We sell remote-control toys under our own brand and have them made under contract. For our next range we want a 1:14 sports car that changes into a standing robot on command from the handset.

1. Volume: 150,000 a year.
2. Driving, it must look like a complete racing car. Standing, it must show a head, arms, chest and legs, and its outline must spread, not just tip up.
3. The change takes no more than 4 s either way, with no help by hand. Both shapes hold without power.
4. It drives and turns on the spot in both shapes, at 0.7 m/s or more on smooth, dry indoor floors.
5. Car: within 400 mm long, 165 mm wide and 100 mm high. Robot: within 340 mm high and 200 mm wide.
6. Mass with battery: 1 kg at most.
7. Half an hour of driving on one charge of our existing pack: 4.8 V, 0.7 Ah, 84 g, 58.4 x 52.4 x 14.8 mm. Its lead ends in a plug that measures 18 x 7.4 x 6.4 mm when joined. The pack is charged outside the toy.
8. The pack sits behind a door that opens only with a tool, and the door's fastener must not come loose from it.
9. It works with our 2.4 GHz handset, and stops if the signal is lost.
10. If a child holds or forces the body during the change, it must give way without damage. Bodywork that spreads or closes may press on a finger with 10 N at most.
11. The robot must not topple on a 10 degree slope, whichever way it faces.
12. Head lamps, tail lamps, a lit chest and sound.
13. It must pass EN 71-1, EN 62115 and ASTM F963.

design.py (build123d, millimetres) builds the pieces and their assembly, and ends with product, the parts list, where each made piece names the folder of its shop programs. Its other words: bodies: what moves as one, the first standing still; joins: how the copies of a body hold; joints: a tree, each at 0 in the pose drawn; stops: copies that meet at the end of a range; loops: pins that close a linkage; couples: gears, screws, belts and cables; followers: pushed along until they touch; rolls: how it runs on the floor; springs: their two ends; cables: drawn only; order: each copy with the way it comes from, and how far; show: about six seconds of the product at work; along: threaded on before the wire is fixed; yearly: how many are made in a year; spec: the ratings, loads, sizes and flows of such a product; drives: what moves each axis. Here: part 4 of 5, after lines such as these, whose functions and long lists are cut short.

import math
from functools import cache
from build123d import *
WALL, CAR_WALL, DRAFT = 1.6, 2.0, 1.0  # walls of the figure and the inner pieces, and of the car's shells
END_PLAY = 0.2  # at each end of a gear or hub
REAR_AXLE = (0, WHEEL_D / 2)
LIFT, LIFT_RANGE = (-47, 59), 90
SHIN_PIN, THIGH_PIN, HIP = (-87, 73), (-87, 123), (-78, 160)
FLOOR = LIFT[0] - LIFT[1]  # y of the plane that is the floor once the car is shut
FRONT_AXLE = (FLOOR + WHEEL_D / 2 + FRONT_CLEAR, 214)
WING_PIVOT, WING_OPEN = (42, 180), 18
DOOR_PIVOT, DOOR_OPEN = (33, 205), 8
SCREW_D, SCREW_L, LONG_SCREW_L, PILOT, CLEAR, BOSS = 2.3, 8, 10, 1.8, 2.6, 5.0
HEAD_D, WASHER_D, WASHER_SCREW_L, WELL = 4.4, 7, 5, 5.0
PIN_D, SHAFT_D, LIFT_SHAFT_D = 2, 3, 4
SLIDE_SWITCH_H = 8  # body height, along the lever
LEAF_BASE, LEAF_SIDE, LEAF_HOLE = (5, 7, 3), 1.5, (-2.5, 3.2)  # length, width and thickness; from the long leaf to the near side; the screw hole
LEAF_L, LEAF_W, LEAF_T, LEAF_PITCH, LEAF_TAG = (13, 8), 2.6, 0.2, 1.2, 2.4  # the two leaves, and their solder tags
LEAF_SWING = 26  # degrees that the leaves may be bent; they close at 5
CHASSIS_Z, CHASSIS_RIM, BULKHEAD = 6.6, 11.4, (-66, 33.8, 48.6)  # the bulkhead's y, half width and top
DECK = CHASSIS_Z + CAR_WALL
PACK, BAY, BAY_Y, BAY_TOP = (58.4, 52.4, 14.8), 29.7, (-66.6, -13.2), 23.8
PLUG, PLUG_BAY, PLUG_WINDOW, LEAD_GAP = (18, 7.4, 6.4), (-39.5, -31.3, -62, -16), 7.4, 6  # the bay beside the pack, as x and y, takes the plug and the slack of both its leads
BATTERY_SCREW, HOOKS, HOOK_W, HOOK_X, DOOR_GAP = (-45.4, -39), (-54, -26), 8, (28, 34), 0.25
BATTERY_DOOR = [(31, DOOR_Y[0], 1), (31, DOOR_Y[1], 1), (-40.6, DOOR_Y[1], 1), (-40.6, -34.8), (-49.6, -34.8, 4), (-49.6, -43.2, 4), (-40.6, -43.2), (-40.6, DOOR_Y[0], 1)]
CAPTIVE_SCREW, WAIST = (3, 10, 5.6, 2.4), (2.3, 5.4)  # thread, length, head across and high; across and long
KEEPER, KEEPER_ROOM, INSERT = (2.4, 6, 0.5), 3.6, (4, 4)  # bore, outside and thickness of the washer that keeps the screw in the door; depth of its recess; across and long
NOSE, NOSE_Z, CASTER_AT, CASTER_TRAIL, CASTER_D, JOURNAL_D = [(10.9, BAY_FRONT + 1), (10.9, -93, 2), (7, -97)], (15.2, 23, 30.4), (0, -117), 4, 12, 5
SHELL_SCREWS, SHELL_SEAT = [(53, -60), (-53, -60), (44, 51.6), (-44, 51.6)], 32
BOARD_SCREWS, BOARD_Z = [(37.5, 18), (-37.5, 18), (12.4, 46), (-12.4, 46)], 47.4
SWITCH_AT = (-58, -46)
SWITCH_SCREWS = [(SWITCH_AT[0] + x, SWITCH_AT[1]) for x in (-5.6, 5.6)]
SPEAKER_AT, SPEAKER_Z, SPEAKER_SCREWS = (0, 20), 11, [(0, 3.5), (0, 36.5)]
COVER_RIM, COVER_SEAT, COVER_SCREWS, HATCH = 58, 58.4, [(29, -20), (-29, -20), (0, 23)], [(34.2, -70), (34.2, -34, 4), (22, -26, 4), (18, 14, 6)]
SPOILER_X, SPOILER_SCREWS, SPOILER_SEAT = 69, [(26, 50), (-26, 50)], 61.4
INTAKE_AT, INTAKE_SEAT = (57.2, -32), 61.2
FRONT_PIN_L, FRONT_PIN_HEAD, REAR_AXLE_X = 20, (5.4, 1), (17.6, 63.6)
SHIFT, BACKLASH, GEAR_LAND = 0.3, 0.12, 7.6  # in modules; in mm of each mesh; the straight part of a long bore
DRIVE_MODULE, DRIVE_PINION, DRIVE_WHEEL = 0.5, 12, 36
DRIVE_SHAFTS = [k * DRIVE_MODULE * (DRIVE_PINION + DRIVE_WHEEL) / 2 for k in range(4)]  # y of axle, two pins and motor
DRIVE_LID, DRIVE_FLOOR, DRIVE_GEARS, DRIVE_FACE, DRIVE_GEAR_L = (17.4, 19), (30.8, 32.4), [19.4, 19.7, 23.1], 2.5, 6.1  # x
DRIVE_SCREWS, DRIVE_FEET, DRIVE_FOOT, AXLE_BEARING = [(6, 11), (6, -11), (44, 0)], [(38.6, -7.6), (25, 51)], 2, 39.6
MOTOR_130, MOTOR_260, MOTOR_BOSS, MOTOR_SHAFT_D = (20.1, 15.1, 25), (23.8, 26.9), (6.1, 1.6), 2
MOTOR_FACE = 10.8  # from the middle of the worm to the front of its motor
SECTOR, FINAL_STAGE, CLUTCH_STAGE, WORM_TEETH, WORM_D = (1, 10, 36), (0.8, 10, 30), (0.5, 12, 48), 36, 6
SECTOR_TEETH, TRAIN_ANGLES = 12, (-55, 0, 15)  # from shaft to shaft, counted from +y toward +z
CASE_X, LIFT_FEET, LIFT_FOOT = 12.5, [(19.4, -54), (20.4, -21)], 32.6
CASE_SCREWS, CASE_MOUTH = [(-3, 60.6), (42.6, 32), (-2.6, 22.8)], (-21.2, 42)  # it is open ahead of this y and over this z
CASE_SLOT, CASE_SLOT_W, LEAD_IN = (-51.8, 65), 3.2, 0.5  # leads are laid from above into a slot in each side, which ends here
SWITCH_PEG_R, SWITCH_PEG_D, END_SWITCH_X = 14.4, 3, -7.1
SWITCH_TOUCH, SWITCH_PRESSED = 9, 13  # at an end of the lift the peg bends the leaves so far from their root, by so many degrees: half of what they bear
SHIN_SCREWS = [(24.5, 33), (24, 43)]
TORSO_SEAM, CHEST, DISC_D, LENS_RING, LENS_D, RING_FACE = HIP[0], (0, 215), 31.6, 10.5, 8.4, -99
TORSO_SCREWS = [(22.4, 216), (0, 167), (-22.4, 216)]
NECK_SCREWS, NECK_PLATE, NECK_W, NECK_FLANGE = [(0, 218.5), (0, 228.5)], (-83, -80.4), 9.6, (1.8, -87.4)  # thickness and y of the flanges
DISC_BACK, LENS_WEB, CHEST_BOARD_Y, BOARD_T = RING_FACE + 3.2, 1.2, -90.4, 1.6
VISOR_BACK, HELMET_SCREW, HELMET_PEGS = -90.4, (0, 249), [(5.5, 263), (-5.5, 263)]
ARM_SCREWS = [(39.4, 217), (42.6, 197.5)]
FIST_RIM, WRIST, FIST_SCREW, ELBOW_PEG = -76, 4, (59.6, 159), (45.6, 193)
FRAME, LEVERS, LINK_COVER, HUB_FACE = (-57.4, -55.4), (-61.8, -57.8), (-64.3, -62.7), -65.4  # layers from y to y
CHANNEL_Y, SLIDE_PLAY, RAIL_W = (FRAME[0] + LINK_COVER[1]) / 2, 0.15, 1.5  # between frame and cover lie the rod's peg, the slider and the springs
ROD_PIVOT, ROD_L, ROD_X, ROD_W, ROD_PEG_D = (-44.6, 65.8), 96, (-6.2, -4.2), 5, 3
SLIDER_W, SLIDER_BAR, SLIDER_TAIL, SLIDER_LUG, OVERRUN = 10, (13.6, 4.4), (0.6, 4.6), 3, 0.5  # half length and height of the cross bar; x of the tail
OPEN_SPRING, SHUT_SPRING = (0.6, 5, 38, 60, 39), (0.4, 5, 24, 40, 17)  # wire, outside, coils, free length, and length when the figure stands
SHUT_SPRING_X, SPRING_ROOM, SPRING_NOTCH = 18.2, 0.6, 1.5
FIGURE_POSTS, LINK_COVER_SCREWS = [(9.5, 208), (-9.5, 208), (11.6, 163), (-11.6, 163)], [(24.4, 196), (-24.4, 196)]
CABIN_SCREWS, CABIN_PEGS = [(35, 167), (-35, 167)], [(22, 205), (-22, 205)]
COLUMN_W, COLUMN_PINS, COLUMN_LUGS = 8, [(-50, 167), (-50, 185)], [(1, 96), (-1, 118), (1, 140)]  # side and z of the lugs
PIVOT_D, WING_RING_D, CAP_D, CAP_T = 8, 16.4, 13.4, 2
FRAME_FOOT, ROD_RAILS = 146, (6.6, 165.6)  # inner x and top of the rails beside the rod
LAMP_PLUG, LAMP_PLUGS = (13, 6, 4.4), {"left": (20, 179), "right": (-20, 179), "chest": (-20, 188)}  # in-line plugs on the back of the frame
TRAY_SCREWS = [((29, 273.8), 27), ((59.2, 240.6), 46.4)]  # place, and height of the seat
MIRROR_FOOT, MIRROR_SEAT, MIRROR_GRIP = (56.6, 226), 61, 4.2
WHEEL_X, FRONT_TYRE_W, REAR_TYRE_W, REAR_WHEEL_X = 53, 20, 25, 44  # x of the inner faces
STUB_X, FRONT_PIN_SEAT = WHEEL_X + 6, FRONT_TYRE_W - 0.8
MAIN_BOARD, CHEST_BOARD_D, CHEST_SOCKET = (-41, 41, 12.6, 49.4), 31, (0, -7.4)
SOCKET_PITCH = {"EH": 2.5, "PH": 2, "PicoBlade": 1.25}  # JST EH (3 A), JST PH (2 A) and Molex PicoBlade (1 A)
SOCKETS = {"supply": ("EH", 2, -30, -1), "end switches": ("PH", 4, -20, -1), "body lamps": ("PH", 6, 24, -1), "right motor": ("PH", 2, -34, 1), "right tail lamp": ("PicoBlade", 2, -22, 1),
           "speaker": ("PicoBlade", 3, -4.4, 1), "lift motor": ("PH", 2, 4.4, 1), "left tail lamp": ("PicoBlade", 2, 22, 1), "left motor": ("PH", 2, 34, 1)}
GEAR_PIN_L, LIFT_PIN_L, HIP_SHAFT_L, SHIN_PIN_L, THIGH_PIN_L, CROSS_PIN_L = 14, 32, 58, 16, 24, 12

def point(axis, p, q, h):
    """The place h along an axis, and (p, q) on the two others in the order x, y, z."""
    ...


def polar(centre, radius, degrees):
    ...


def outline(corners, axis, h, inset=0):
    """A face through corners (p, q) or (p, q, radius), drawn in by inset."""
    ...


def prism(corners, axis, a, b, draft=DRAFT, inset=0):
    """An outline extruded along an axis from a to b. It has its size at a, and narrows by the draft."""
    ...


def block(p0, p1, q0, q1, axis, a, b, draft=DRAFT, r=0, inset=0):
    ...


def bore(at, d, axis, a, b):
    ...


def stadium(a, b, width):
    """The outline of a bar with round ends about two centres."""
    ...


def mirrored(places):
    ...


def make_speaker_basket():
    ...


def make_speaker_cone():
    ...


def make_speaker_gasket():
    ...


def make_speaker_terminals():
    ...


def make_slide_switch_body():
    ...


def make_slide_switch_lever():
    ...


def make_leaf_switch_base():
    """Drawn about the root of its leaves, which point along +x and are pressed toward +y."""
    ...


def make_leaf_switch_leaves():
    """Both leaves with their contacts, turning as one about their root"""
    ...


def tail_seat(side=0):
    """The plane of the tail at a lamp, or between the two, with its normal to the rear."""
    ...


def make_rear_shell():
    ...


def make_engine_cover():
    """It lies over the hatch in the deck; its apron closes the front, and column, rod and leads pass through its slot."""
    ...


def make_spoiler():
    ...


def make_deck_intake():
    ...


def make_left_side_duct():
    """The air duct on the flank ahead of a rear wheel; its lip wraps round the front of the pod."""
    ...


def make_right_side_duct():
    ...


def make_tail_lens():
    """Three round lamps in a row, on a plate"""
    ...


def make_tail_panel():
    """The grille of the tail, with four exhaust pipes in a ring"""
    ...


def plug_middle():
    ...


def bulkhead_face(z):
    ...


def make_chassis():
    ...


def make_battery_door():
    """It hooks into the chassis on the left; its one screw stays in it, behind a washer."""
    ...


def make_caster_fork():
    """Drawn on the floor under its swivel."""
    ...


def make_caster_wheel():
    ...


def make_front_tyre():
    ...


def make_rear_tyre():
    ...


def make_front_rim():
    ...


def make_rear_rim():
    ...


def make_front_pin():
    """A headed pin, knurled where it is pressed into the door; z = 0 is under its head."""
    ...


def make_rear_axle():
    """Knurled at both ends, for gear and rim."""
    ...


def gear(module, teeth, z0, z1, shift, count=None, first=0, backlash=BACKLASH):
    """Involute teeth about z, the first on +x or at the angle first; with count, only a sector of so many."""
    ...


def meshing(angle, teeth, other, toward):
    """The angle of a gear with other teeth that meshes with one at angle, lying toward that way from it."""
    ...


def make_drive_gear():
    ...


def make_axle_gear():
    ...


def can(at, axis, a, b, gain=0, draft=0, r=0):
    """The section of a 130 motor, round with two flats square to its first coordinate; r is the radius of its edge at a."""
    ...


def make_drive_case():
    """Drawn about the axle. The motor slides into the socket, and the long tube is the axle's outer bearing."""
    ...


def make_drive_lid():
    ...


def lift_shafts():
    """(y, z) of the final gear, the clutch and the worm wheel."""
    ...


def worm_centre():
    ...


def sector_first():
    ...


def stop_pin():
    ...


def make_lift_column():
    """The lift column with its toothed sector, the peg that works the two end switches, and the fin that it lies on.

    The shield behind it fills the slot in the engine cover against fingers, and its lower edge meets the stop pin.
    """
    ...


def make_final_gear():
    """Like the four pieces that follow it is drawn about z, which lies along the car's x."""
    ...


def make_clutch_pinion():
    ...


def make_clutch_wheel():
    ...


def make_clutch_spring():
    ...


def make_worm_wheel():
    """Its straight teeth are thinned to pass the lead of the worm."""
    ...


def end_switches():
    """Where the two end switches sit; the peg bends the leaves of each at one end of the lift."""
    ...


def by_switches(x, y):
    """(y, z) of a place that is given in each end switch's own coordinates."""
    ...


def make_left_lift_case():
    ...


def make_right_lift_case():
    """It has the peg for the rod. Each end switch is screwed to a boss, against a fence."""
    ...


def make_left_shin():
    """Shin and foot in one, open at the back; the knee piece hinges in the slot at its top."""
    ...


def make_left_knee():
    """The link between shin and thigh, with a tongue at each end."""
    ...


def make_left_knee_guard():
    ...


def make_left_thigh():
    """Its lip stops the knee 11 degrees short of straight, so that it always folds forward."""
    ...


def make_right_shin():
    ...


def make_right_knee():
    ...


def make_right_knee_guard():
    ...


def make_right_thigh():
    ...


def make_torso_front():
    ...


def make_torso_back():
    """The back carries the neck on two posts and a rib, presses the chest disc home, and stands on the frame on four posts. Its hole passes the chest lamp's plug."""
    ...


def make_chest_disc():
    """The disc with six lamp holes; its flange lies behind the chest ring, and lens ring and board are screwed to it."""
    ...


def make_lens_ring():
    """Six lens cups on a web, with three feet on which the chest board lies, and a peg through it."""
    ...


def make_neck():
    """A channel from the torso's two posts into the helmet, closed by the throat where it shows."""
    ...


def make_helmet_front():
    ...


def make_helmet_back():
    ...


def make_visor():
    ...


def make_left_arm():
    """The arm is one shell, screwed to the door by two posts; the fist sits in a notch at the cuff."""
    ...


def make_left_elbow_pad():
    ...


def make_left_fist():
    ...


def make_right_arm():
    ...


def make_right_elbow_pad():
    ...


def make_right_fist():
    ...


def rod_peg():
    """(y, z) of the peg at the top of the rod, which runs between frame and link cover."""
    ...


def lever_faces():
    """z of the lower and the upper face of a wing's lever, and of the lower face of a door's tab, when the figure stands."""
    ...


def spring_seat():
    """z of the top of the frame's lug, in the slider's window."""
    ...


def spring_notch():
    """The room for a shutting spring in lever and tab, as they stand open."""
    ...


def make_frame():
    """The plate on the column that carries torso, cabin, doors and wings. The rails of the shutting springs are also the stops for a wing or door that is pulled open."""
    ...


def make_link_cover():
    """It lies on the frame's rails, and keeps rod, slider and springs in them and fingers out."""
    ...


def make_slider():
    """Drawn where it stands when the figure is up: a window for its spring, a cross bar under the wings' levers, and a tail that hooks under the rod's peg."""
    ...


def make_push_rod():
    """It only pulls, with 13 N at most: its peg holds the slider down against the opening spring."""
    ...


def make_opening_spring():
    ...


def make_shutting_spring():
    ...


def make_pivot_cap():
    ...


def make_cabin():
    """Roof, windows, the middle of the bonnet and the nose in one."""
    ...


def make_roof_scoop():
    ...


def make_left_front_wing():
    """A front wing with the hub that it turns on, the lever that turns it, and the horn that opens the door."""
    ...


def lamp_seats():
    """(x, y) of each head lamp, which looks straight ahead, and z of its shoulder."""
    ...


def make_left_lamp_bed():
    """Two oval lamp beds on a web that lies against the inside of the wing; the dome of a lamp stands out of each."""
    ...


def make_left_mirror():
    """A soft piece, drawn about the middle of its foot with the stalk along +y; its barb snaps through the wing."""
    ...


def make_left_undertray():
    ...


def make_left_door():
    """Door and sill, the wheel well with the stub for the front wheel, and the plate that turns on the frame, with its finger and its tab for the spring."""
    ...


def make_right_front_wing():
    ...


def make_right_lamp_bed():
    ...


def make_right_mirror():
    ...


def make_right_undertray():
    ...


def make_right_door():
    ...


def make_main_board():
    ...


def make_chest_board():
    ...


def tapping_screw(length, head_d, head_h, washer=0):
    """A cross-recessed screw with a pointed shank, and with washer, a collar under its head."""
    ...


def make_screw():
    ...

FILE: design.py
def make_long_screw():
    return tapping_screw(LONG_SCREW_L, HEAD_D, 1.9)


def make_washer_screw():
    return tapping_screw(WASHER_SCREW_L, HEAD_D, 1.9, WASHER_D)


def make_captive_screw():
    """A pan-head machine screw with a waist, on which its keeper slides."""
    (d, length, head_d, head_h), (waist, long) = CAPTIVE_SCREW, WAIST
    with BuildPart() as screw:
        add([bore((0, 0), waist, "z", 0, -long), bore((0, 0), d, "z", -long, -length), bore((0, 0), head_d, "z", 0, head_h)])
        fillet(screw.edges().group_by(Axis.Z)[-1], 1.2)
        with Locations((0, 0, head_h)):
            Box(3, 0.6, 2.8, mode=Mode.SUBTRACT)
            Box(0.6, 3, 2.8, mode=Mode.SUBTRACT)
    return screw.part


def make_keeper():
    hole, outer, thick = KEEPER
    with BuildPart() as keeper:
        add(bore((0, 0), outer, "z", 0, thick))
        Hole(hole / 2)
    return keeper.part


def make_insert():
    with BuildPart() as insert:
        add(bore((0, 0), INSERT[0], "z", 0, -INSERT[1]))
        Hole(CAPTIVE_SCREW[0] / 2)
    return insert.part


def make_pin(d, length):
    with BuildPart() as pin:
        add(bore((0, 0), d, "z", 0, length))
        chamfer(pin.edges().filter_by(GeomType.CIRCLE), d / 10)
    return pin.part


def make_washer():
    with BuildPart() as washer:
        add(bore((0, 0), 7, "z", 0, 0.5))
        Hole(3.2 / 2)
    return washer.part


def make_drive_motor():
    """A 130 motor, its front on z = 0."""
    long = MOTOR_130[2]
    with BuildPart() as motor:
        add([can((0, 0), "z", 0, 5 - long, r=1), can((0, 0), "z", 5 - long, -long, -0.5), bore((0, 0), MOTOR_BOSS[0], "z", -long - 1.5, MOTOR_BOSS[1])])
        add([block(5.4, 5.8, y - 1, y + 1, "z", -long, -long - 3, 0) for y in (-4, 4)])  # terminals
        add(bore((0, 0), MOTOR_SHAFT_D + 0.04, "z", -2.6, 3), mode=Mode.SUBTRACT)
    return motor.part


def make_drive_pinion():
    """The shaft of the 130 motor, with the pinion that it is sold with."""
    with BuildPart() as shaft:
        add([bore((0, 0), MOTOR_SHAFT_D, "z", -2.5, 8), gear(DRIVE_MODULE, DRIVE_PINION, 2.4, 6.2, SHIFT)])
    return shaft.part


def make_lift_motor():
    """A 260 motor, its front on z = 0; the terminal block on its end cap keeps it from turning."""
    d, long = MOTOR_260
    with BuildPart() as motor:
        add([bore((0, 0), d, "z", 0, -long), bore((0, 0), MOTOR_BOSS[0], "z", -long - 2, MOTOR_BOSS[1]), block(-5, 5, 5.1, 10.1, "z", -long, -long - 2.4, 0)])
        add([block(x - 1, x + 1, 7.4, 7.8, "z", -long - 2.4, -long - 5, 0) for x in (-3, 3)])
        add(bore((0, 0), MOTOR_SHAFT_D + 0.04, "z", -2.6, 3), mode=Mode.SUBTRACT)
    return motor.part


def make_lift_worm():
    """The shaft of the 260 motor, with the single-start worm that it is sold with."""
    module, r = CLUTCH_STAGE[0], WORM_D / 2
    lead, flank = math.pi * module, math.tan(math.radians(20))
    start = MOTOR_FACE - 2.75 * lead
    tooth = [(r - 1.4 * module, -lead / 4 - 1.4 * module * flank), (r + module, -lead / 4 + module * flank), (r + module, lead / 4 - module * flank), (r - 1.4 * module, lead / 4 + 1.4 * module * flank)]
    turn = Solid.sweep(outline([(x, z + start) for x, z in tooth], "y", 0), Edge.make_helix(lead, lead / 2, r, (0, 0, start)), is_frenet=True)
    with BuildPart() as worm:
        add([bore((0, 0), MOTOR_SHAFT_D, "z", -2.5, MOTOR_FACE + 6.4), bore((0, 0), WORM_D - 2.5 * module, "z", MOTOR_FACE - 5.6, MOTOR_FACE + 5.6)])
        add([Pos(0, 0, k * lead / 2) * Rot(0, 0, 180 * k) * turn for k in range(11)])
    return worm.part


def make_pack():
    """Four AA cells side by side in a shrink sleeve, lying on z = 0."""
    wide, long, high = PACK
    with BuildPart() as pack:
        add(prism(stadium((-(wide - high) / 2, high / 2), ((wide - high) / 2, high / 2), high), "y", -long / 2, long / 2, 0))
    return pack.part


def make_plug(size):
    """A plug in its socket, lying on z = 0."""
    long, wide, high = size
    with BuildPart() as plug:
        add([block(-long / 2, 1, -wide / 2, wide / 2, "z", 0, high, 0, 0.6), block(1, long / 2, 0.8 - wide / 2, wide / 2 - 0.8, "z", 0.6, high - 1.6, 0)])
        add(block(1, long / 2 - 2, -1.4, 1.4, "z", high - 1.6, high - 0.4, 0))  # latch
    return plug.part


def make_led():
    with BuildPart() as led:
        add(bore((0, 0), 3, "z", 1, 5.16))
        fillet(led.edges().group_by(Axis.Z)[-1], 1.45)
        add([bore((0, 0), 3.8, "z", 0, 1), *(block(x - 0.25, x + 0.25, -0.25, 0.25, "z", 0, -4, 0) for x in (-1.25, 1.25))])
    return led.part


def facing(axis, at, h, way=1, turn=0):
    """A place h along an axis, with its z that way along it; across the car, its x is turned from +y toward +z."""
    first = {"x": (0, 1, 0), "y": (1, 0, 0), "z": (1, 0, 0)}[axis]
    return Location(Plane(point(axis, *at, h), x_dir=first, z_dir=point(axis, 0, 0, way))) * Rot(0, 0, way * turn)


def opened(pivot, degrees, side):
    """The turn of a door or wing about its pivot."""
    x, z = pivot
    return Pos(side * x, 0, z) * Rot(0, -side * degrees, 0) * Pos(-side * x, 0, -z)


def toward(a, b):
    return math.degrees(math.atan2(b[1] - a[1], b[0] - a[0]))


def handed(at, side):
    return side * at[0], at[1]


SIDES = (1, -1)
door_at = {s: opened(DOOR_PIVOT, DOOR_OPEN, s) for s in SIDES}
wing_at = {s: opened(WING_PIVOT, -WING_OPEN, s) for s in SIDES}
drive_at = {s: Pos(0, *REAR_AXLE) * Rot(0, 90 - 90 * s, 0) for s in SIDES}
front_wheel_at = {s: door_at[s] * facing("x", FRONT_AXLE, s * WHEEL_X, s) for s in SIDES}
rear_wheel_at = {s: facing("x", REAR_AXLE, s * REAR_WHEEL_X, s) for s in SIDES}
lamp_plug_at = {name: facing("y", at, FRAME[1]) for name, at in LAMP_PLUGS.items()}
plug_at = Pos(*plug_middle(), DECK) * Rot(0, 0, 90)
speaker_at = Pos(*SPEAKER_AT, SPEAKER_Z) * Rot(180, 0, 0)
switch_at = Pos(*SWITCH_AT, DECK + SLIDE_SWITCH_H) * Rot(0, 0, 90) * Rot(180, 0, 0)
leaf_root = Pos(0, LEAF_PITCH / 2)
shut_springs = [[(s * SHUT_SPRING_X, CHANNEL_Y, z) for _, z in spring_notch()[1:3]] for s in SIDES]
CASTER_AXLE = (CASTER_AT[1] + CASTER_TRAIL, CASTER_D / 2)

# Each gear is turned so that its teeth fall into the gaps of the one before
drive_turns = [0]
for _ in DRIVE_SHAFTS[1:]:
    drive_turns.append(meshing(drive_turns[-1], DRIVE_WHEEL, DRIVE_PINION, 0))
lift_turns = [sector_first()]
for (_, pinion_teeth, wheel_teeth), way in zip((SECTOR, FINAL_STAGE, CLUTCH_STAGE), TRAIN_ANGLES):
    lift_turns.append(meshing(lift_turns[-1], wheel_teeth, pinion_teeth, way))
final_at, clutch_at, worm_wheel_at = (facing("x", at, 0, 1, turn) for at, turn in zip(lift_shafts(), lift_turns[1:]))
lift_motor_at = facing("y", (0, worm_centre()[1]), worm_centre()[0] + MOTOR_FACE, -1)
worm_turn = WORM_TEETH * (lift_turns[3] + 90)

if __name__ == "__main__":
    screw, long_screw, washer_screw, led = make_screw(), make_long_screw(), make_washer_screw(), make_led()
    assembly = Compound(children=[
        Pos() * make_chassis(),  # Chassis-1
        Pos() * make_battery_door(),  # Battery door-1
        Pos(0, sum(BAY_Y) / 2, DECK) * make_pack(),  # Battery pack-1
        facing("z", BATTERY_SCREW, CHASSIS_Z, -1) * make_captive_screw(),  # Battery screw-1
        Pos(*BATTERY_SCREW, DECK) * make_keeper(),  # Battery screw keeper-1
        facing("z", BATTERY_SCREW, DECK + KEEPER_ROOM, -1) * make_insert(),  # Battery insert-1
        plug_at * make_plug(PLUG),  # Battery plug-1
        speaker_at * make_speaker_basket(),  # Speaker basket-1
        speaker_at * make_speaker_cone(),  # Speaker cone-1
        speaker_at * make_speaker_gasket(),  # Speaker gasket-1
        speaker_at * make_speaker_terminals(),  # Speaker terminals-1
        *[Pos(*at, SPEAKER_Z + 1.1) * washer_screw for at in SPEAKER_SCREWS],  # Speaker screw
        switch_at * make_slide_switch_body(),  # Power switch-1
        switch_at * make_slide_switch_lever(),  # Power lever-1
        *[Pos(*at, DECK + SLIDE_SWITCH_H) * washer_screw for at in SWITCH_SCREWS],  # Switch screw
        Pos(0, 0, BOARD_Z) * make_main_board(),  # Main board-1
        *[Pos(*at, BOARD_Z + BOARD_T) * screw for at in BOARD_SCREWS],  # Board screw
        Pos(*CASTER_AT) * make_caster_fork(),  # Caster fork-1
        facing("x", CASTER_AXLE, 0) * make_caster_wheel(),  # Caster wheel-1
        facing("x", CASTER_AXLE, -CROSS_PIN_L / 2) * make_pin(PIN_D, CROSS_PIN_L),  # Caster pin-1
        Pos(*CASTER_AT, NOSE_Z[1] - 1.4) * washer_screw,  # Caster screw-1

        *[drive_at[s] * make_drive_case() for s in SIDES],  # Drive case
        *[drive_at[s] * make_drive_lid() for s in SIDES],  # Drive lid
        *[drive_at[s] * facing("x", (DRIVE_SHAFTS[3], 0), DRIVE_FLOOR[1], -1) * make_drive_motor() for s in SIDES],  # Drive motor
        *[drive_at[s] * facing("x", (DRIVE_SHAFTS[3], 0), DRIVE_FLOOR[1], -1, drive_turns[3]) * make_drive_pinion() for s in SIDES],  # Drive motor pinion
        *[drive_at[s] * facing("x", (DRIVE_SHAFTS[k], 0), DRIVE_GEARS[k], 1, drive_turns[k]) * make_drive_gear() for s in SIDES for k in (1, 2)],  # Drive gear
        *[drive_at[s] * facing("x", (DRIVE_SHAFTS[k], 0), DRIVE_LID[0]) * make_pin(PIN_D, GEAR_PIN_L) for s in SIDES for k in (1, 2)],  # Drive gear pin
        *[drive_at[s] * facing("x", (0, 0), DRIVE_GEARS[0]) * make_axle_gear() for s in SIDES],  # Axle gear
        *[drive_at[s] * facing("x", (0, 0), REAR_AXLE_X[0]) * make_rear_axle() for s in SIDES],  # Rear axle
        *[drive_at[s] * facing("x", at, DRIVE_LID[0], -1) * screw for s in SIDES for at in DRIVE_SCREWS],  # Drive lid screw
        *[Pos(*at, REAR_AXLE[1] + DRIVE_FOOT / 2) * screw for at in mirrored(DRIVE_FEET)],  # Drive foot screw
        *[rear_wheel_at[s] * make_rear_rim() for s in SIDES],  # Rear rim
        *[rear_wheel_at[s] * make_rear_tyre() for s in SIDES],  # Rear tyre

        Pos() * make_left_lift_case(),  # Left lift case-1
        Pos() * make_right_lift_case(),  # Right lift case-1
        lift_motor_at * make_lift_motor(),  # Lift motor-1
        lift_motor_at * Rot(0, 0, worm_turn) * make_lift_worm(),  # Lift motor worm-1
        worm_wheel_at * make_worm_wheel(),  # Worm wheel-1
        clutch_at * make_clutch_wheel(),  # Clutch wheel-1
        clutch_at * make_clutch_pinion(),  # Clutch pinion-1
        clutch_at * Pos(0, 0, 0.5 - CASE_X) * make_clutch_spring(),  # Clutch spring-1
        clutch_at * Pos(0, 0, -CASE_X) * make_washer(),  # Clutch washer-1
        final_at * make_final_gear(),  # Final gear-1
        *[facing("x", at, -LIFT_PIN_L / 2) * make_pin(SHAFT_D, LIFT_PIN_L) for at in lift_shafts()],  # Lift gear pin
        facing("x", LIFT, -LIFT_PIN_L / 2) * make_pin(LIFT_SHAFT_D, LIFT_PIN_L),  # Lift shaft-1
        facing("x", stop_pin(), -LIFT_PIN_L / 2) * make_pin(SHAFT_D, LIFT_PIN_L),  # Stop pin-1
        *[seat * make_leaf_switch_base() for seat in end_switches()],  # End switch
        *[seat * leaf_root * Rot(0, 0, pressed) * leaf_root.inverse() * make_leaf_switch_leaves() for seat, pressed in zip(end_switches(), (SWITCH_PRESSED, 0))],  # End switch leaves
        *[facing("x", at, END_SWITCH_X + LEAF_BASE[2] / 2) * screw for at in by_switches(*LEAF_HOLE)],  # End switch screw
        *[facing("x", at, -1.8, -1) * screw for at in CASE_SCREWS],  # Lift case screw
        *[Pos(*at, LIFT_FOOT + 2) * screw for at in mirrored(LIFT_FEET)],  # Lift foot screw
        Pos() * make_lift_column(),  # Lift column-1
        facing("x", ROD_PIVOT, ROD_X[0], 1, toward(ROD_PIVOT, rod_peg())) * make_push_rod(),  # Push rod-1

        Pos() * make_rear_shell(),  # Rear shell-1
        Pos() * make_engine_cover(),  # Engine cover-1
        Pos() * make_spoiler(),  # Spoiler-1
        *[Pos(*at, INTAKE_SEAT) * make_deck_intake() for at in mirrored([INTAKE_AT])],  # Deck intake
        Pos() * make_left_side_duct(),  # Left side duct-1
        Pos() * make_right_side_duct(),  # Right side duct-1
        tail_seat().location * make_tail_panel(),  # Tail panel-1
        *[tail_seat(s).location * make_tail_lens() for s in SIDES],  # Tail lens
        *[tail_seat(s).location * Pos(0, 0, -CAR_WALL - 1.1) * led for s in SIDES],  # Tail lamp
        *[facing("z", at, SHELL_SEAT - WALL, -1) * screw for at in SHELL_SCREWS],  # Shell screw
        *[facing("z", at, COVER_SEAT - WALL, -1) * screw for at in COVER_SCREWS],  # Cover screw
        *[facing("z", at, SPOILER_SEAT - 3.8, -1) * long_screw for at in SPOILER_SCREWS],  # Spoiler screw

        Pos() * make_left_shin(),  # Left shin-1
        Pos() * make_right_shin(),  # Right shin-1
        *[facing("y", at, 2 * BULKHEAD[0] + 2.22 - bulkhead_face(at[1])) * screw for at in mirrored(SHIN_SCREWS)],  # Shin screw
        Pos() * make_left_knee(),  # Left knee-1
        Pos() * make_right_knee(),  # Right knee-1
        Pos() * make_left_knee_guard(),  # Left knee guard-1
        Pos() * make_right_knee_guard(),  # Right knee guard-1
        Pos() * make_left_thigh(),  # Left thigh-1
        Pos() * make_right_thigh(),  # Right thigh-1
        *[facing("x", SHIN_PIN, s * 14.4, s) * make_pin(PIN_D, SHIN_PIN_L) for s in SIDES],  # Shin pin
        *[facing("x", THIGH_PIN, s * 6.8, s) * make_pin(PIN_D, THIGH_PIN_L) for s in SIDES],  # Thigh pin
        facing("x", HIP, -HIP_SHAFT_L / 2) * make_pin(SHAFT_D, HIP_SHAFT_L),  # Hip shaft-1

        Pos() * make_torso_front(),  # Torso front-1
        Pos() * make_torso_back(),  # Torso back-1
        Pos() * make_chest_disc(),  # Chest disc-1
        Pos() * make_lens_ring(),  # Lens ring-1
        facing("y", CHEST, CHEST_BOARD_Y + BOARD_T, -1) * make_chest_board(),  # Chest board-1
        facing("y", CHEST, CHEST_BOARD_Y + BOARD_T) * screw,  # Chest screw-1
        *[facing("y", at, TORSO_SEAM + WALL) * screw for at in TORSO_SCREWS],  # Torso screw
        Pos() * make_neck(),  # Neck-1
        *[facing("y", at, NECK_PLATE[0], -1) * long_screw for at in NECK_SCREWS],  # Neck screw
        Pos() * make_helmet_front(),  # Helmet front-1
        Pos() * make_helmet_back(),  # Helmet back-1
        Pos() * make_visor(),  # Visor-1
        facing("y", HELMET_SCREW, NECK_PLATE[1] + WALL) * long_screw,  # Helmet screw-1

        Pos() * make_frame(),  # Frame-1
        *[facing("x", at, -CROSS_PIN_L / 2) * make_pin(SHAFT_D, CROSS_PIN_L) for at in COLUMN_PINS],  # Column pin
        *[facing("y", at, FRAME[1]) * long_screw for at in FIGURE_POSTS],  # Frame screw
        Pos() * make_slider(),  # Slider-1
        Pos() * make_link_cover(),  # Link cover-1
        *[facing("y", at, LINK_COVER[0], -1) * screw for at in LINK_COVER_SCREWS],  # Link cover screw
        Pos(0, CHANNEL_Y, spring_seat()) * make_opening_spring(),  # Opening spring-1
        *[Pos(low) * make_shutting_spring() for low, _ in shut_springs],  # Shutting spring
        *[seat * make_plug(LAMP_PLUG) for seat in lamp_plug_at.values()],  # Lamp plug
        Pos() * make_cabin(),  # Cabin-1
        Pos() * make_roof_scoop(),  # Roof scoop-1
        *[facing("y", at, FRAME[0], -1) * screw for at in CABIN_SCREWS],  # Cabin screw

        wing_at[1] * make_left_front_wing(),  # Left front wing-1
        wing_at[-1] * make_right_front_wing(),  # Right front wing-1
        wing_at[1] * make_left_undertray(),  # Left undertray-1
        wing_at[-1] * make_right_undertray(),  # Right undertray-1
        wing_at[1] * make_left_lamp_bed(),  # Left lamp bed-1
        wing_at[-1] * make_right_lamp_bed(),  # Right lamp bed-1
        *[wing_at[s] * facing("z", handed(at, s), z - 1) * led for s in SIDES for at, z in lamp_seats()],  # Head lamp
        wing_at[1] * Pos(MIRROR_FOOT[0], FLOOR + MIRROR_SEAT, MIRROR_FOOT[1]) * make_left_mirror(),  # Left mirror-1
        wing_at[-1] * Pos(-MIRROR_FOOT[0], FLOOR + MIRROR_SEAT, MIRROR_FOOT[1]) * make_right_mirror(),  # Right mirror-1
        *[wing_at[s] * facing("y", handed(at, s), FLOOR + seat - WALL, -1) * screw for s in SIDES for at, seat in TRAY_SCREWS],  # Undertray screw
        *[facing("y", at, HUB_FACE - END_PLAY / 2, -1) * make_pivot_cap() for at in mirrored([WING_PIVOT, DOOR_PIVOT])],  # Pivot cap
        *[facing("y", at, HUB_FACE - END_PLAY / 2 - CAP_T, -1) * screw for at in mirrored([WING_PIVOT, DOOR_PIVOT])],  # Pivot screw

        door_at[1] * make_left_door(),  # Left door-1
        door_at[-1] * make_right_door(),  # Right door-1
        *[front_wheel_at[s] * make_front_rim() for s in SIDES],  # Front rim
        *[front_wheel_at[s] * make_front_tyre() for s in SIDES],  # Front tyre
        *[front_wheel_at[s] * Pos(0, 0, FRONT_PIN_SEAT) * make_front_pin() for s in SIDES],  # Front pin
        Pos() * make_left_arm(),  # Left arm-1
        Pos() * make_right_arm(),  # Right arm-1
        Pos() * make_left_elbow_pad(),  # Left elbow pad-1
        Pos() * make_right_elbow_pad(),  # Right elbow pad-1
        Pos() * make_left_fist(),  # Left fist-1
        Pos() * make_right_fist(),  # Right fist-1
        *[facing("y", at, FIST_RIM) * long_screw for at in mirrored([FIST_SCREW])],  # Fist screw
        *[facing("y", handed(at, s), LEVERS[0] + CAR_WALL) * screw for s in SIDES for at in ARM_SCREWS],  # Arm screw
    ])


def copies(name, *numbers):
    return [f"{name}-{n}" for n in numbers]


def one(*names):
    return [f"{name}-1" for name in names]


def moulded(finish, material, *names):
    return {name: {"folder": name.lower().replace(" ", "_"), "material": material, "finish": finish} for name in names}


def bought(what, *names, **words):
    return {name: {"bought": what, **words} for name in names}


def left_right(*names):
    return [f"{hand} {name}" for name in names for hand in ("Left", "Right")]


def hinge(name, on, moves, at, axis, **words):
    return {"name": name, "type": "hinge", "on": on, "moves": moves, "at": list(at), "axis": list(axis), **words}


def put(way, travel, *names):
    return {"put": [n for name in names for n in ([name] if isinstance(name, str) else name)], "from": list(way), "travel": travel}


YELLOW, GOLD, BLACK, GLOSS, WHITE = "#f2b822 plastic", "#f3c44c paint", "#1e1f21 plastic", "#0c0c0e plastic", "#f4f2ea plastic"
UP, DOWN, FRONT, BACK, ACROSS, DEEP = (0, 0, 1), (0, 0, -1), (0, -1, 0), (0, 1, 0), (1, 0, 0), (0, 1, 0)
HANDS = (("left", "Left", 1, 1), ("right", "Right", -1, 2))

pieces = {
    **moulded(BLACK, "ABS", "Chassis", "Battery door", "Spoiler", "Deck intake", "Tail panel", "Link cover", "Pivot cap",
              *left_right("lift case", "undertray", "knee guard", "elbow pad", "fist", "lamp bed")),
    **moulded(GLOSS, "ABS", "Cabin", "Roof scoop", "Engine cover", *left_right("side duct")),
    **moulded(GOLD, "ABS", "Rear shell", *left_right("front wing", "door")),
    **moulded(YELLOW, "ABS", "Torso front", "Torso back", "Helmet front", "Helmet back", *left_right("shin", "knee", "thigh", "arm")),
    **moulded("#6c6d72 plastic", "ABS", "Chest disc"),
    **moulded("#3a3b3e plastic", "ABS", "Front rim", "Rear rim"),
    **moulded(GLOSS, "PC", "Visor"),
    **moulded("#a238f0 plastic", "PC", "Lens ring"),
    **moulded("#c0181c plastic", "PC", "Tail lens"),
    **moulded("black rubber", "TPE", "Front tyre", "Rear tyre"),
    **moulded(BLACK, "TPE", *left_right("mirror")),
    **moulded(WHITE, "acetal (POM)", "Caster fork", "Caster wheel", "Drive gear", "Axle gear", "Worm wheel", "Clutch wheel", "Final gear"),
    **moulded(BLACK, "acetal (POM)", "Drive case", "Drive lid", "Slider", "Push rod"),
    **moulded(BLACK, "PA6-GF30", "Lift column", "Frame"),
    **moulded(BLACK, "PA6", "Neck"),
    **moulded(WHITE, "PA6", "Clutch pinion"),
    **moulded("nickel", "cold-heading steel C10C", "Rear axle", "Front pin"),
    **moulded("steel", "spring steel", "Clutch spring", "Opening spring", "Shutting spring"),
    **moulded("green", "FR4", "Main board", "Chest board"),
    **bought("TAPPING 2.3x8", *(f"{place} screw" for place in ("Board", "Drive lid", "Drive foot", "Lift case", "Lift foot", "Shell", "Cover", "Shin", "Torso",
                                                                 "Chest", "End switch", "Link cover", "Undertray", "Pivot", "Arm"))),
    **bought("TAPPING 2.3x8", "Cabin screw", finish="blackened steel"),
    **bought("TAPPING 2.3x10", "Frame screw", "Neck screw", "Helmet screw", "Spoiler screw", "Fist screw"),

    **bought("captive pan-head screw M3x10, waisted to 2.3", "Battery screw", material="steel", finish="zinc steel", grams=0.8,
             threads=[{"male": True, "d": CAPTIVE_SCREW[0], "pitch": 0.5, "from": [0, 0, -WAIST[1]], "to": [0, 0, -CAPTIVE_SCREW[1]]}]),
    **bought("retaining washer for an M3 captive screw, 2.4 x 6 x 0.5", "Battery screw keeper", material="nylon", finish="white plastic", grams=0.02, flexible=True),
    **bought("INSERT M3x4", "Battery insert"),
    **bought("washer-head tapping screw 2.3x5", "Speaker screw", "Switch screw", "Caster screw", material="steel", finish="zinc steel", grams=0.4,
             threads=[{"male": True, "d": SCREW_D, "pitch": -1, "from": [0, 0, 0], "to": [0, 0, -WASHER_SCREW_L]}]),
    **bought(f"ISO2338 2x{GEAR_PIN_L}", "Drive gear pin"),
    **bought(f"ISO2338 3x{LIFT_PIN_L}", "Lift gear pin", "Stop pin"),
    **bought(f"ISO2338 4x{LIFT_PIN_L}", "Lift shaft"),
    **bought(f"ISO2338 3x{HIP_SHAFT_L}", "Hip shaft", finish="blackened steel"),
    **bought(f"knurled pin 2x{CROSS_PIN_L}", "Caster pin", material="steel", finish="nickel"),
    **bought(f"knurled pin 3x{CROSS_PIN_L}", "Column pin", material="steel", finish="nickel"),
    **bought(f"knurled pin 2x{SHIN_PIN_L}", "Shin pin", material="steel", finish="nickel"),
    **bought(f"knurled pin 2x{THIGH_PIN_L}", "Thigh pin", material="steel", finish="nickel"),
    **bought("ISO7089 M3", "Clutch washer"),
    **bought("LED 3", "Head lamp", finish="clear"),
    **bought("LED 3", "Tail lamp", finish="red plastic"),
    **bought("NiMH pack of 4 AA cells with resettable fuse, lead and plug, 4.8 V 0.7 Ah", "Battery pack", material="nickel cells", finish="green plastic", grams=84),
    **bought("keyed wire-to-wire plug and socket, 2 poles, 2.5 mm pitch, 3 A", "Battery plug", material="nylon", finish="black plastic", grams=1),
    **bought("keyed wire-to-wire plug and socket, 2 poles, 2 mm pitch, 2 A", "Lamp plug", material="nylon", finish="white plastic", grams=0.4),
    **bought(SPEAKER := "small loudspeaker 28 x 5, 8 ohm, 0.5 W", "Speaker basket", material="zinc steel", finish="zinc steel", grams=5.2),
    **bought(SPEAKER, "Speaker cone", material="paper or polyester film", finish="black", grams=0.16, flexible=True),
    **bought(SPEAKER, "Speaker gasket", material="grey board", finish="grey", grams=0.08),
    **bought(SPEAKER, "Speaker terminals", material="epoxy board with solder pads", finish="green", grams=0.03),
    **bought(POWER_SWITCH := "slide switch SPDT, 3 A, 12.7 x 6.9, 4 mm travel, lever 4", "Power switch", material="zinc steel", finish="zinc steel", grams=1.54),
    **bought(POWER_SWITCH, "Power lever", material="pom", finish="black plastic", grams=0.3),
    **bought(END_SWITCH := "leaf switch, normally open, 13 mm leaf, 4 mm travel, 0.5 A", "End switch", material="pbt", finish="black plastic", grams=0.2),
    **bought(END_SWITCH, "End switch leaves", material="phosphor bronze", finish="bronze", grams=0.1),
    **bought(DRIVE_MOTOR := "brushed DC motor 130 with pinion and 100 nF suppressor, 4.5 V, 12000 rpm, 3 ohm winding", "Drive motor", material="steel", finish="zinc steel", grams=17),
    **bought(DRIVE_MOTOR, "Drive motor pinion", material="brass", finish="brass", grams=1),
    **bought(LIFT_MOTOR := "brushed DC motor 260 with worm and 100 nF suppressor, 4.5 V, 10000 rpm", "Lift motor", material="steel", finish="zinc steel", grams=28),
    **bought(LIFT_MOTOR, "Lift motor worm", material="brass", finish="brass", grams=2.4),
}

bodies = {
    "base": one("Chassis"),
    "body": [*one("Lift column", "Frame", "Link cover", "Torso front", "Torso back", "Chest disc", "Lens ring", "Chest board", "Chest screw", "Neck", "Helmet front", "Helmet back", "Visor",
                  "Helmet screw", "Hip shaft", "Cabin", "Roof scoop", "Opening spring"),
             *(f"{name}-{n + 1}" for count, names in ((2, ("Column pin", "Cabin screw", "Neck screw", "Link cover screw", "Shutting spring")), (3, ("Torso screw", "Lamp plug")),
                                                      (4, ("Frame screw", "Pivot cap", "Pivot screw"))) for name in names for n in range(count))],
    "final gear": one("Final gear"),
    "clutch": one("Clutch wheel", "Clutch pinion", "Clutch spring", "Clutch washer"),
    "worm wheel": one("Worm wheel"),
    "lift rotor": one("Lift motor worm"),
    "rod": one("Push rod"),
    "slider": one("Slider"),
    "caster fork": one("Caster fork", "Caster pin", "Caster screw"),
    "caster wheel": one("Caster wheel"),
    "power lever": one("Power lever"),
    "up leaves": ["End switch leaves-1"],
    "down leaves": ["End switch leaves-2"],
}
joints = [
    hinge("lift", "base", "body", (0, *LIFT), ACROSS, range=[0, LIFT_RANGE]),
    *(hinge(name, "base", name, (0, *at), ACROSS) for name, at in zip(("final gear", "clutch", "worm wheel"), lift_shafts())),
    hinge("lift rotor", "base", "lift rotor", (0, *worm_centre()), DEEP),
    hinge("rod", "base", "rod", (sum(ROD_X) / 2, *ROD_PIVOT), ACROSS),
    {"name": "slider", "type": "slide", "on": "body", "moves": "slider", "at": [0, CHANNEL_Y, spring_seat()], "axis": UP, "range": [ROD_RAILS[1] + SLIDER_BAR[1] - lever_faces()[0], OVERRUN]},
    hinge("caster swivel", "base", "caster fork", (*CASTER_AT, NOSE_Z[0]), UP),
    hinge("caster wheel", "caster fork", "caster wheel", (0, *CASTER_AXLE), ACROSS),
    {"name": "power", "type": "slide", "on": "base", "moves": "power lever", "at": [*SWITCH_AT, DECK], "axis": BACK, "range": [0, 4]},
    *(hinge(name, "base", name, (seat * leaf_root).position, Plane(seat).z_dir, range=[-pressed, LEAF_SWING - pressed])
      for name, seat, pressed in zip(("up leaves", "down leaves"), end_switches(), (SWITCH_PRESSED, 0))),
]
loops = [{"between": ["body", "rod"], "at": [ROD_X[1] / 2, *rod_peg()], "axis": ACROSS, "type": "slot", "along": UP}]
followers = [*({"joint": name, "between": [f"End switch leaves-{n}", "Lift column-1"], "toward": -1} for n, name in ((1, "up leaves"), (2, "down leaves"))),
             {"joint": "slider", "between": one("Slider", "Push rod"), "toward": 1}]
stops = [{"joint": "lift", "at": at, "between": one("Lift column", other)} for at, other in ((0, "Stop pin"), (LIFT_RANGE, "Chassis"))]
springs = [{"copy": "Opening spring-1", "from": ["body", [0, CHANNEL_Y, spring_seat()]], "to": ["slider", [0, CHANNEL_Y, spring_seat() + OPEN_SPRING[-1]]]}]
couples = [
    {"follows": "final gear", "drive": "lift", "ratio": -SECTOR[2] / SECTOR[1], "between": one("Final gear", "Lift column")},
    {"follows": "clutch", "drive": "final gear", "ratio": -FINAL_STAGE[2] / FINAL_STAGE[1], "between": one("Clutch pinion", "Final gear")},
    {"follows": "worm wheel", "drive": "clutch", "ratio": -CLUTCH_STAGE[2] / CLUTCH_STAGE[1], "between": one("Worm wheel", "Clutch wheel")},
    {"follows": "lift rotor", "drive": "worm wheel", "ratio": -WORM_TEETH, "between": one("Lift motor worm", "Worm wheel")},
]
joins = [[*one(a, b), how] for a, b, how in (("Visor", "Helmet front", "glue"), ("Roof scoop", "Cabin", "glue"), ("Tail panel", "Rear shell", "glue"), ("Caster pin", "Caster fork", "press"),
                                                  ("Battery insert", "Chassis", "press"), ("Battery screw keeper", "Battery door", "glue"))]
joins += [[plug, "Frame-1", "glue"] for plug in copies("Lamp plug", 1, 2, 3)]  # a dab of hot melt in each pocket
drives = [{"joint": "lift", "by": one("Lift motor", "Lift motor worm"), "rated": 0.85, "peak": 1.2, "speed": 33}]

for hand, Hand, s, n in HANDS:
    two, out = (2 * n - 1, 2 * n), (s, 0, 0)
    own = lambda *names: [f"{Hand} {name}-1" for name in names]
    each = lambda *names: [f"{name}-{n}" for name in names]
    bodies |= {
        f"{hand} wheel": each("Rear rim", "Rear tyre", "Rear axle", "Axle gear"),
        f"{hand} second gear": [f"Drive gear-{two[0]}"],
        f"{hand} first gear": [f"Drive gear-{two[1]}"],
        f"{hand} rotor": each("Drive motor pinion"),
        f"{hand} thigh": own("thigh") + each("Thigh pin"),
        f"{hand} knee": own("knee", "knee guard"),
        f"{hand} wing": own("front wing", "undertray", "lamp bed", "mirror") + copies("Head lamp", *two) + copies("Undertray screw", *two),
        f"{hand} door": own("door", "arm", "elbow pad", "fist") + each("Front pin", "Fist screw") + copies("Arm screw", *two),
        f"{hand} front wheel": each("Front rim", "Front tyre"),
    }
    train = [f"{hand} {name}" for name in ("wheel", "second gear", "first gear", "rotor")]
    wheels = [f"Axle gear-{n}", *copies("Drive gear", *two), f"Drive motor pinion-{n}"]
    joints += [
        *(hinge(name, "base", name, (s * x, y, REAR_AXLE[1]), ACROSS) for name, y, x in zip(train, DRIVE_SHAFTS, (DRIVE_FLOOR[1], *DRIVE_GEARS[1:], DRIVE_FLOOR[1]))),
        hinge(f"{hand} hip", "body", f"{hand} thigh", (s * 23, *HIP), ACROSS),
        hinge(f"{hand} leg fold", f"{hand} thigh", f"{hand} knee", (s * 19, *THIGH_PIN), ACROSS),
        hinge(f"{hand} wing spread", "body", f"{hand} wing", point("y", *handed(WING_PIVOT, s), LEVERS[0]), (0, s, 0), range=[-WING_OPEN, 1]),
        hinge(f"{hand} door spread", "body", f"{hand} door", point("y", *handed(DOOR_PIVOT, s), LEVERS[0]), (0, -s, 0), range=[-DOOR_OPEN, 1.2]),
        hinge(f"{hand} front wheel", f"{hand} door", f"{hand} front wheel", (front_wheel_at[s] * Pos(0, 0, 12)).position, Plane(front_wheel_at[s]).z_dir * s),
    ]
    loops.append({"between": [f"{hand} knee", "base"], "at": [s * 23, *SHIN_PIN], "axis": ACROSS})
    followers += [{"joint": f"{hand} wing spread", "between": own("front wing") + one("Slider"), "toward": -1}, {"joint": f"{hand} door spread", "between": own("door", "front wing"), "toward": -1}]
    stops += [{"joint": f"{hand} {panel} spread", "at": -angle, "between": own(piece) + one("Frame")} for panel, piece, angle in (("wing", "front wing", WING_OPEN), ("door", "door", DOOR_OPEN))]
    springs.append({"copy": f"Shutting spring-{n}", "from": [f"{hand} wing", list(shut_springs[n - 1][0])], "to": [f"{hand} door", list(shut_springs[n - 1][1])]})
    couples += [{"follows": train[k + 1], "drive": train[k], "ratio": -DRIVE_WHEEL / DRIVE_PINION, "between": [wheels[k + 1], wheels[k]]} for k in range(3)]
    drives.append({"joint": f"{hand} wheel", "by": each("Drive motor", "Drive motor pinion"), "rated": 0.03, "peak": 0.08, "speed": 2100})
    joins += [[*each(a, b), "press"] for a, b in (("Rear axle", "Axle gear"), ("Rear axle", "Rear rim"))]
    joins += [[*each(f"{end} tyre", f"{end} rim"), "press"] for end in ("Rear", "Front")]  # the tyres are stretched over a band on the rim
    joins += [[*each(pin), *own(part), "press"] for pin, part in (("Shin pin", "shin"), ("Thigh pin", "thigh"), ("Front pin", "door"))]
    joins.append([*each("Column pin"), "Frame-1", "press"])
    joins += [[*own(a, b), "glue"] for a, b in (("knee guard", "knee"), ("elbow pad", "arm"), ("lamp bed", "front wing"))] + [[*own("mirror", "front wing"), "snap"]]
    joins += [[trim, "Rear shell-1", "glue"] for trim in own("side duct") + each("Deck intake", "Tail lens", "Tail lamp")]
    joins += [[lamp, *own("lamp bed"), "glue"] for lamp in copies("Head lamp", *two)]


def group(name, *steps):
    return {"group": name, "steps": [{"put": [steps[0]]}, *steps[1:]]}


def side_groups(hand, Hand, s, n):
    """What is built aside for one side of the car."""
    two, out, inward = (2 * n - 1, 2 * n), (s, 0, 0), (-s, 0, 0)
    hub = Plane(front_wheel_at[s]).z_dir
    return [
        group(f"{hand} axle", f"Rear axle-{n}", put(inward, 12, f"Axle gear-{n}")),
        group(f"{hand} drive", f"Drive case-{n}", put(inward, 16, copies("Drive gear pin", *two)), put(out, 26, f"Drive motor-{n}", f"Drive motor pinion-{n}"),
              put(inward, 16, f"Drive gear-{two[1]}"), put(inward, 14, f"Drive gear-{two[0]}"), put(inward, 50, f"@{hand} axle"), put(inward, 10, f"Drive lid-{n}"),
              put(inward, 12, copies("Drive lid screw", 3 * n - 2, 3 * n - 1, 3 * n))),
        group(f"{hand} rear wheel", f"Rear rim-{n}", put(out, 28, f"Rear tyre-{n}")),
        group(f"{hand} front wheel", f"Front rim-{n}", put(hub, 24, f"Front tyre-{n}")),
        group(f"{hand} knee", f"{Hand} knee-1", put(FRONT, 18, f"{Hand} knee guard-1")),
        group(f"{hand} leg", f"{Hand} thigh-1", put(DOWN, 30, f"@{hand} knee"), put(out, 30, f"Thigh pin-{n}")),
        group(f"{hand} lamps", f"{Hand} lamp bed-1", put(-Plane(wing_at[s]).z_dir, 14, copies("Head lamp", *two))),
        group(f"{hand} wing", f"{Hand} front wing-1", put(FRONT, 50, f"@{hand} lamps"), put(BACK, 8, f"{Hand} mirror-1"), put(FRONT, 45, f"{Hand} undertray-1"), put(FRONT, 45, copies("Undertray screw", *two))),
        group(f"{hand} door", f"{Hand} door-1", put(hub, 26, f"@{hand} front wheel"), put(hub, 26, f"Front pin-{n}")),
        group(f"{hand} arm", f"{Hand} arm-1", put(FRONT, 10, f"{Hand} elbow pad-1"), put(DOWN, 18, f"{Hand} fist-1"), put(BACK, 12, f"Fist screw-{n}")),
    ]


def from_outside(name, travel):
    """The left copy from the left, and the right one from the right."""
    return [put((s, 0, 0), travel, name.format(hand=hand, Hand=Hand, n=n)) for hand, Hand, s, n in HANDS]


LEFT, RIGHT = (1, 0, 0), (-1, 0, 0)
order = [
    *(step for side in HANDS for step in side_groups(*side)),
    group("lift", "Right lift case-1", put(LEFT, 30, copies("Lift gear pin", 1, 2, 3), one("Lift shaft", "Stop pin")),
          *(put(LEFT, 30, f"End switch-{n}", f"End switch leaves-{n}") for n in (1, 2)), put(LEFT, 30, copies("End switch screw", 1, 2)),
          *(put(LEFT, 30, name) for name in one("Push rod", "Clutch washer", "Clutch spring", "Clutch wheel", "Worm wheel", "Clutch pinion", "Lift column", "Final gear")),
          put(LEFT, 30, one("Lift motor", "Lift motor worm")), put(LEFT, 20, "Left lift case-1"), put(RIGHT, 24, copies("Lift case screw", 1, 2, 3))),
    group("battery door", "Battery door-1", put(UP, 4, "Battery screw keeper-1")),
    group("caster", "Caster fork-1", put(DOWN, 14, "Caster wheel-1"), put(LEFT, 16, "Caster pin-1")),
    group("rear body", "Rear shell-1", put(UP, 30, "Engine cover-1"), put(UP, 12, "Spoiler-1"), put(DOWN, 60, copies("Cover screw", 1, 2, 3), copies("Spoiler screw", 1, 2)),
          put(UP, 8, copies("Deck intake", 1, 2)), *from_outside("{Hand} side duct-1", 16), put(-tail_seat().z_dir, 8, copies("Tail lamp", 1, 2)), put(tail_seat().z_dir, 8, copies("Tail lens", 1, 2), "Tail panel-1")),
    group("chest lamp", "Chest disc-1", put(BACK, 10, "Lens ring-1"), put(BACK, 8, "Chest board-1"), put(BACK, 10, "Chest screw-1")),
    group("face", "Helmet front-1", put(FRONT, 16, "Visor-1")),
    group("chest", "Torso front-1", put(BACK, 26, "@chest lamp")),
    group("figure", "Torso back-1", put(FRONT, 12, "Neck-1"), put(FRONT, 14, copies("Neck screw", 1, 2)), put(FRONT, 8, "Hip shaft-1"), put(FRONT, 26, "@chest"), put(BACK, 24, copies("Torso screw", 1, 2, 3)),
          put(FRONT, 20, "@face"), put(BACK, 20, "Helmet back-1"), put(BACK, 18, "Helmet screw-1"), *from_outside("@{hand} leg", 30)),
    group("cabin", "Cabin-1", put(BACK, 10, "Roof scoop-1")),
    {"put": one("Chassis")}, put(DOWN, 10, "Battery insert-1"),
    put(FRONT, 50, one("Left shin", "Right shin")), put(BACK, 14, copies("Shin screw", 1, 2, 3, 4)),
    put(DOWN, 24, "@caster"), put(UP, 14, "Caster screw-1"),
    put(UP, 45, one("Speaker basket", "Speaker cone", "Speaker gasket", "Speaker terminals")), put(UP, 45, copies("Speaker screw", 1, 2)), put(UP, 45, one("Power switch", "Power lever")), put(UP, 40, copies("Switch screw", 1, 2)),
    put(UP, 45, "@left drive", "@right drive"), put(UP, 35, copies("Drive foot screw", 1, 2, 3, 4)),
    put(UP, 65, "@lift"), put(UP, 50, copies("Lift foot screw", 1, 2, 3, 4)),
    put(UP, 30, "Main board-1"), put(UP, 14, copies("Board screw", 1, 2, 3, 4)),
    *from_outside("@{hand} rear wheel", 28),
    put(UP, 190, "@rear body"), put(DOWN, 36, copies("Shell screw", 1, 2, 3, 4)),
    put(UP, 70, "Frame-1"), put(LEFT, 20, copies("Column pin", 1, 2)), put(FRONT, 12, "Slider-1"), put(FRONT, 45, "@left wing", "@right wing"), put(FRONT, 50, "@left door", "@right door"),
    put(FRONT, 45, copies("Pivot cap", 1, 2, 3, 4)), put(FRONT, 45, copies("Pivot screw", 1, 2, 3, 4)),
    put(FRONT, 45, "Opening spring-1", copies("Shutting spring", 1, 2)), put(FRONT, 45, "Link cover-1"), put(FRONT, 45, copies("Link cover screw", 1, 2)),
    put(FRONT, 45, "@left arm", "@right arm"), put(BACK, 20, copies("Arm screw", 1, 2, 3, 4)),
    put(FRONT, 50, "@figure"), put(BACK, 20, copies("Frame screw", 1, 2, 3, 4)), *from_outside("Shin pin-{n}", 32),
    put(BACK, 14, copies("Lamp plug", 1, 2, 3)), put(BACK, 60, "@cabin"), put(FRONT, 50, copies("Cabin screw", 1, 2)),
    put(DOWN, 26, "Battery pack-1"), put(DOWN, 18, "Battery plug-1"),
    {"put": ["@battery door"], "turn": {"at": [BATTERY_DOOR[0][0], 0, CHASSIS_Z], "axis": FRONT, "angle": 10}, "path": [[-2.8, 0, -0.4], [0, 0, -12]]}, put(DOWN, 14, "Battery screw-1"),
]


def on(body, *places):
    return [(body, Vector(p)) for p in places]


def headings(way):
    places = [p for _, p in way]
    steps = [(b - a).normalized() for a, b in zip(places, places[1:])]
    return [(come + go).normalized() for come, go in zip(steps[:1] + steps, steps + steps[-1:])]


def strand(way, k, count, d):
    """The way of lead k in a bundle of so many."""
    aside, out = Vector(1, 0.2, 0.1), []
    for (body, place), ahead in zip(way, headings(way)):
        aside = (aside - ahead * aside.dot(ahead)).normalized()
        out.append((body, place + aside.rotate(Axis((0, 0, 0), ahead), 360 * k / count) * (0.53 * d / math.sin(math.pi / count))))
    return out


def lead(colour, d, *way):
    return {"d": d, "finish": f"{colour} plastic", "through": [[body, [round(v, 2) for v in place], [round(v, 2) for v in ahead]] for (body, place), ahead in zip(way, headings(way))]}


def socket(name, pin):
    """A lead's first stretch, out of its plug on the main board."""
    series, pins, x, edge = SOCKETS[name]
    return on("base", *((x + edge * SOCKET_PITCH[series] * ((pins + 1) / 2 - pin), MAIN_BOARD[2 + (edge > 0)] + edge * out, BOARD_Z + BOARD_T + 2.4) for out in (-1, 1.5)))


def twin(name, d, way, seat, ends, first=1, colours=("red", "black")):
    """Two leads from a socket along one way; ends gives the last points of each, in the coordinates of the part that they reach."""
    return [lead(colour, d, *socket(name, first + k), *strand(way, k, 2, d), *on("base", *((seat * Pos(p)).position for p in end))) for k, (colour, end) in enumerate(zip(colours, ends))]


def coiled(centre, axis, radius, first, last, advance):
    """Slack that is laid in turns about an axis, from one angle to another, moving on so far along it."""
    steps = round(abs(last - first) / 60)
    return [Vector(centre) + point(axis, *polar((0, 0), radius, first + (last - first) * k / steps), advance * k / steps) for k in range(steps + 1)]


def plug_end(body, seat, size, end, k):
    """The last stretch of lead k into one end of an in-line plug."""
    long, _, high = size
    return on(body, *((seat * Pos(end * (long / 2 + out), (k - 0.5) * 1.6, high / 2 - 0.4)).position for out in (2.4, -0.3)))


# Rails. The pack gives 4.8 V through its plug, the power switch, a MOSFET against wrong polarity and a 2 A resettable fuse; a regulator makes 3.3 V, 30 mA, for controller, radio and sound memory.
# Each motor has an RZ7899 bridge (3 A, 5 A peak, with thermal cut-out) and a resettable fuse of its own, which cuts a stalled wheel motor off within seconds.
# Wheel motors, by the sockets "left motor" and "right motor": 0.4 A each, 1.2 A stalled behind their 0.5 A fuses, which trip at 1 A.
# Lift motor, by "lift motor": 0.7 A, 0.9 A when the clutch slips, 1.9 A at its start behind its 1.1 A fuse. Lift and wheels never run together, so the supply peaks at 2.4 A.
# The end switches are inputs of the controller, by "end switches". They close 5 degrees of the lift before each stop, give or take 3, and need no setting: the motor runs on for 0.3 s, into the stop and the clutch.
# Speaker (8 ohm): a PAM8302, by "speaker". Head and tail lamps: a MOSFET each, by "body lamps" and the two tail lamp sockets. The chest board (40 mA) lights whenever the toy is on.
# The power switch cuts all drives; the controller stops them when the radio link drops, and the lift after 4 s. Its program is left out
POWER_D, SIGNAL_D, POLES = 1.1, 0.8, ("red", "black")  # 24 and 30 AWG

# The pack's lead lies in a turn behind its plug; the car's lead rises through the window, and its slack lets the plug come out of the bay
bay_x, window = plug_middle()[0], PLUG_BAY[2] + PLUG_WINDOW / 2 + 0.2
pack_way = on("base", (-27.6, -18, 11.4), (-30.8, -18.6, 11.4), *coiled((-33, -22.4, 16.2), "x", 4.8, 270, -90, -3))
riser = on("base", (bay_x, window + 2, 13.4), (bay_x, window, 19), (bay_x, window, 28), (-37, -53, 38))
switch_pins = [on("base", *((switch_at * Pos(x, 0, z)).position for z in (-6, -3))) for x in (0, -4.7)]
cables = [
    *(lead(colour, POWER_D, *strand(pack_way, k, 2, POWER_D), *plug_end("base", plug_at, PLUG, 1, k)) for k, colour in enumerate(POLES)),
    lead("red", POWER_D, *plug_end("base", plug_at, PLUG, -1, 1)[::-1], *strand(riser, 1, 2, POWER_D), *on("base", (-44, -47, 43), (-54, -45, 38), (*SWITCH_AT, 29)), *switch_pins[0]),
    lead("red", POWER_D, *socket("supply", 1), *on("base", (-33, -4, 47), (-39, -30, 35), (-50, -49, 32)), *switch_pins[1]),
    lead("black", POWER_D, *plug_end("base", plug_at, PLUG, -1, 0)[::-1], *strand(riser, 0, 2, POWER_D), *on("base", (-38, -44, 46), (-33, -30, 43), (-29, -6, 47)), *socket("supply", 2)[::-1]),
    *twin("lift motor", POWER_D, on("base", (4.4, 55.4, 47), (3, 51, 41.4)), lift_motor_at, [[(x, 7.6, -MOTOR_260[1] - z) for z in (9, 4.6)] for x in (3, -3)]),
    *twin("speaker", SIGNAL_D, on("base", (-4.4, 55, 47), (-4.4, 54, 26), (-3, 46, 16.6), (-1, 38, 16.4)), speaker_at, [[(x, -12, -5), (x, -8.9, -4)] for x in (1.35, -1.35)]),
]
switch_ways = [[(-22, -4, 52), (-21.6, -36, 56), (-20, -48, 63.4), (-13.3, CASE_SLOT[0], CASE_SLOT[1] + 0.2), (-10.4, -53, 61.4), (-10.6, -56, 48), (-10.8, -52, 42), (-10.8, -46, 39), (-11.2, -44.6, 33), (-11.2, -46, 29.4)],
               [(-18.6, -4, 53), (-19.4, -36, 60), (-19, -48.6, 66), (-13.3, CASE_SLOT[0], CASE_SLOT[1] + 2), (-10.6, -49, 69), (-10.6, -43, 70), (-10.8, -34, 66), (-11, -27, 60), (-11.4, -22, 57.2), (-11.2, -18.4, 57.8)]]
for seat, way, first, colour in zip(end_switches(), switch_ways, (1, 3), ("white", "blue")):
    cables += twin("end switches", SIGNAL_D, on("base", *way), seat, [[(-LEAF_BASE[0] - LEAF_TAG + 0.6, y, Plane(seat).z_dir.X * z) for z in (-2.4, -0.6)] for y in (0, LEAF_PITCH)], first, (colour, "black"))
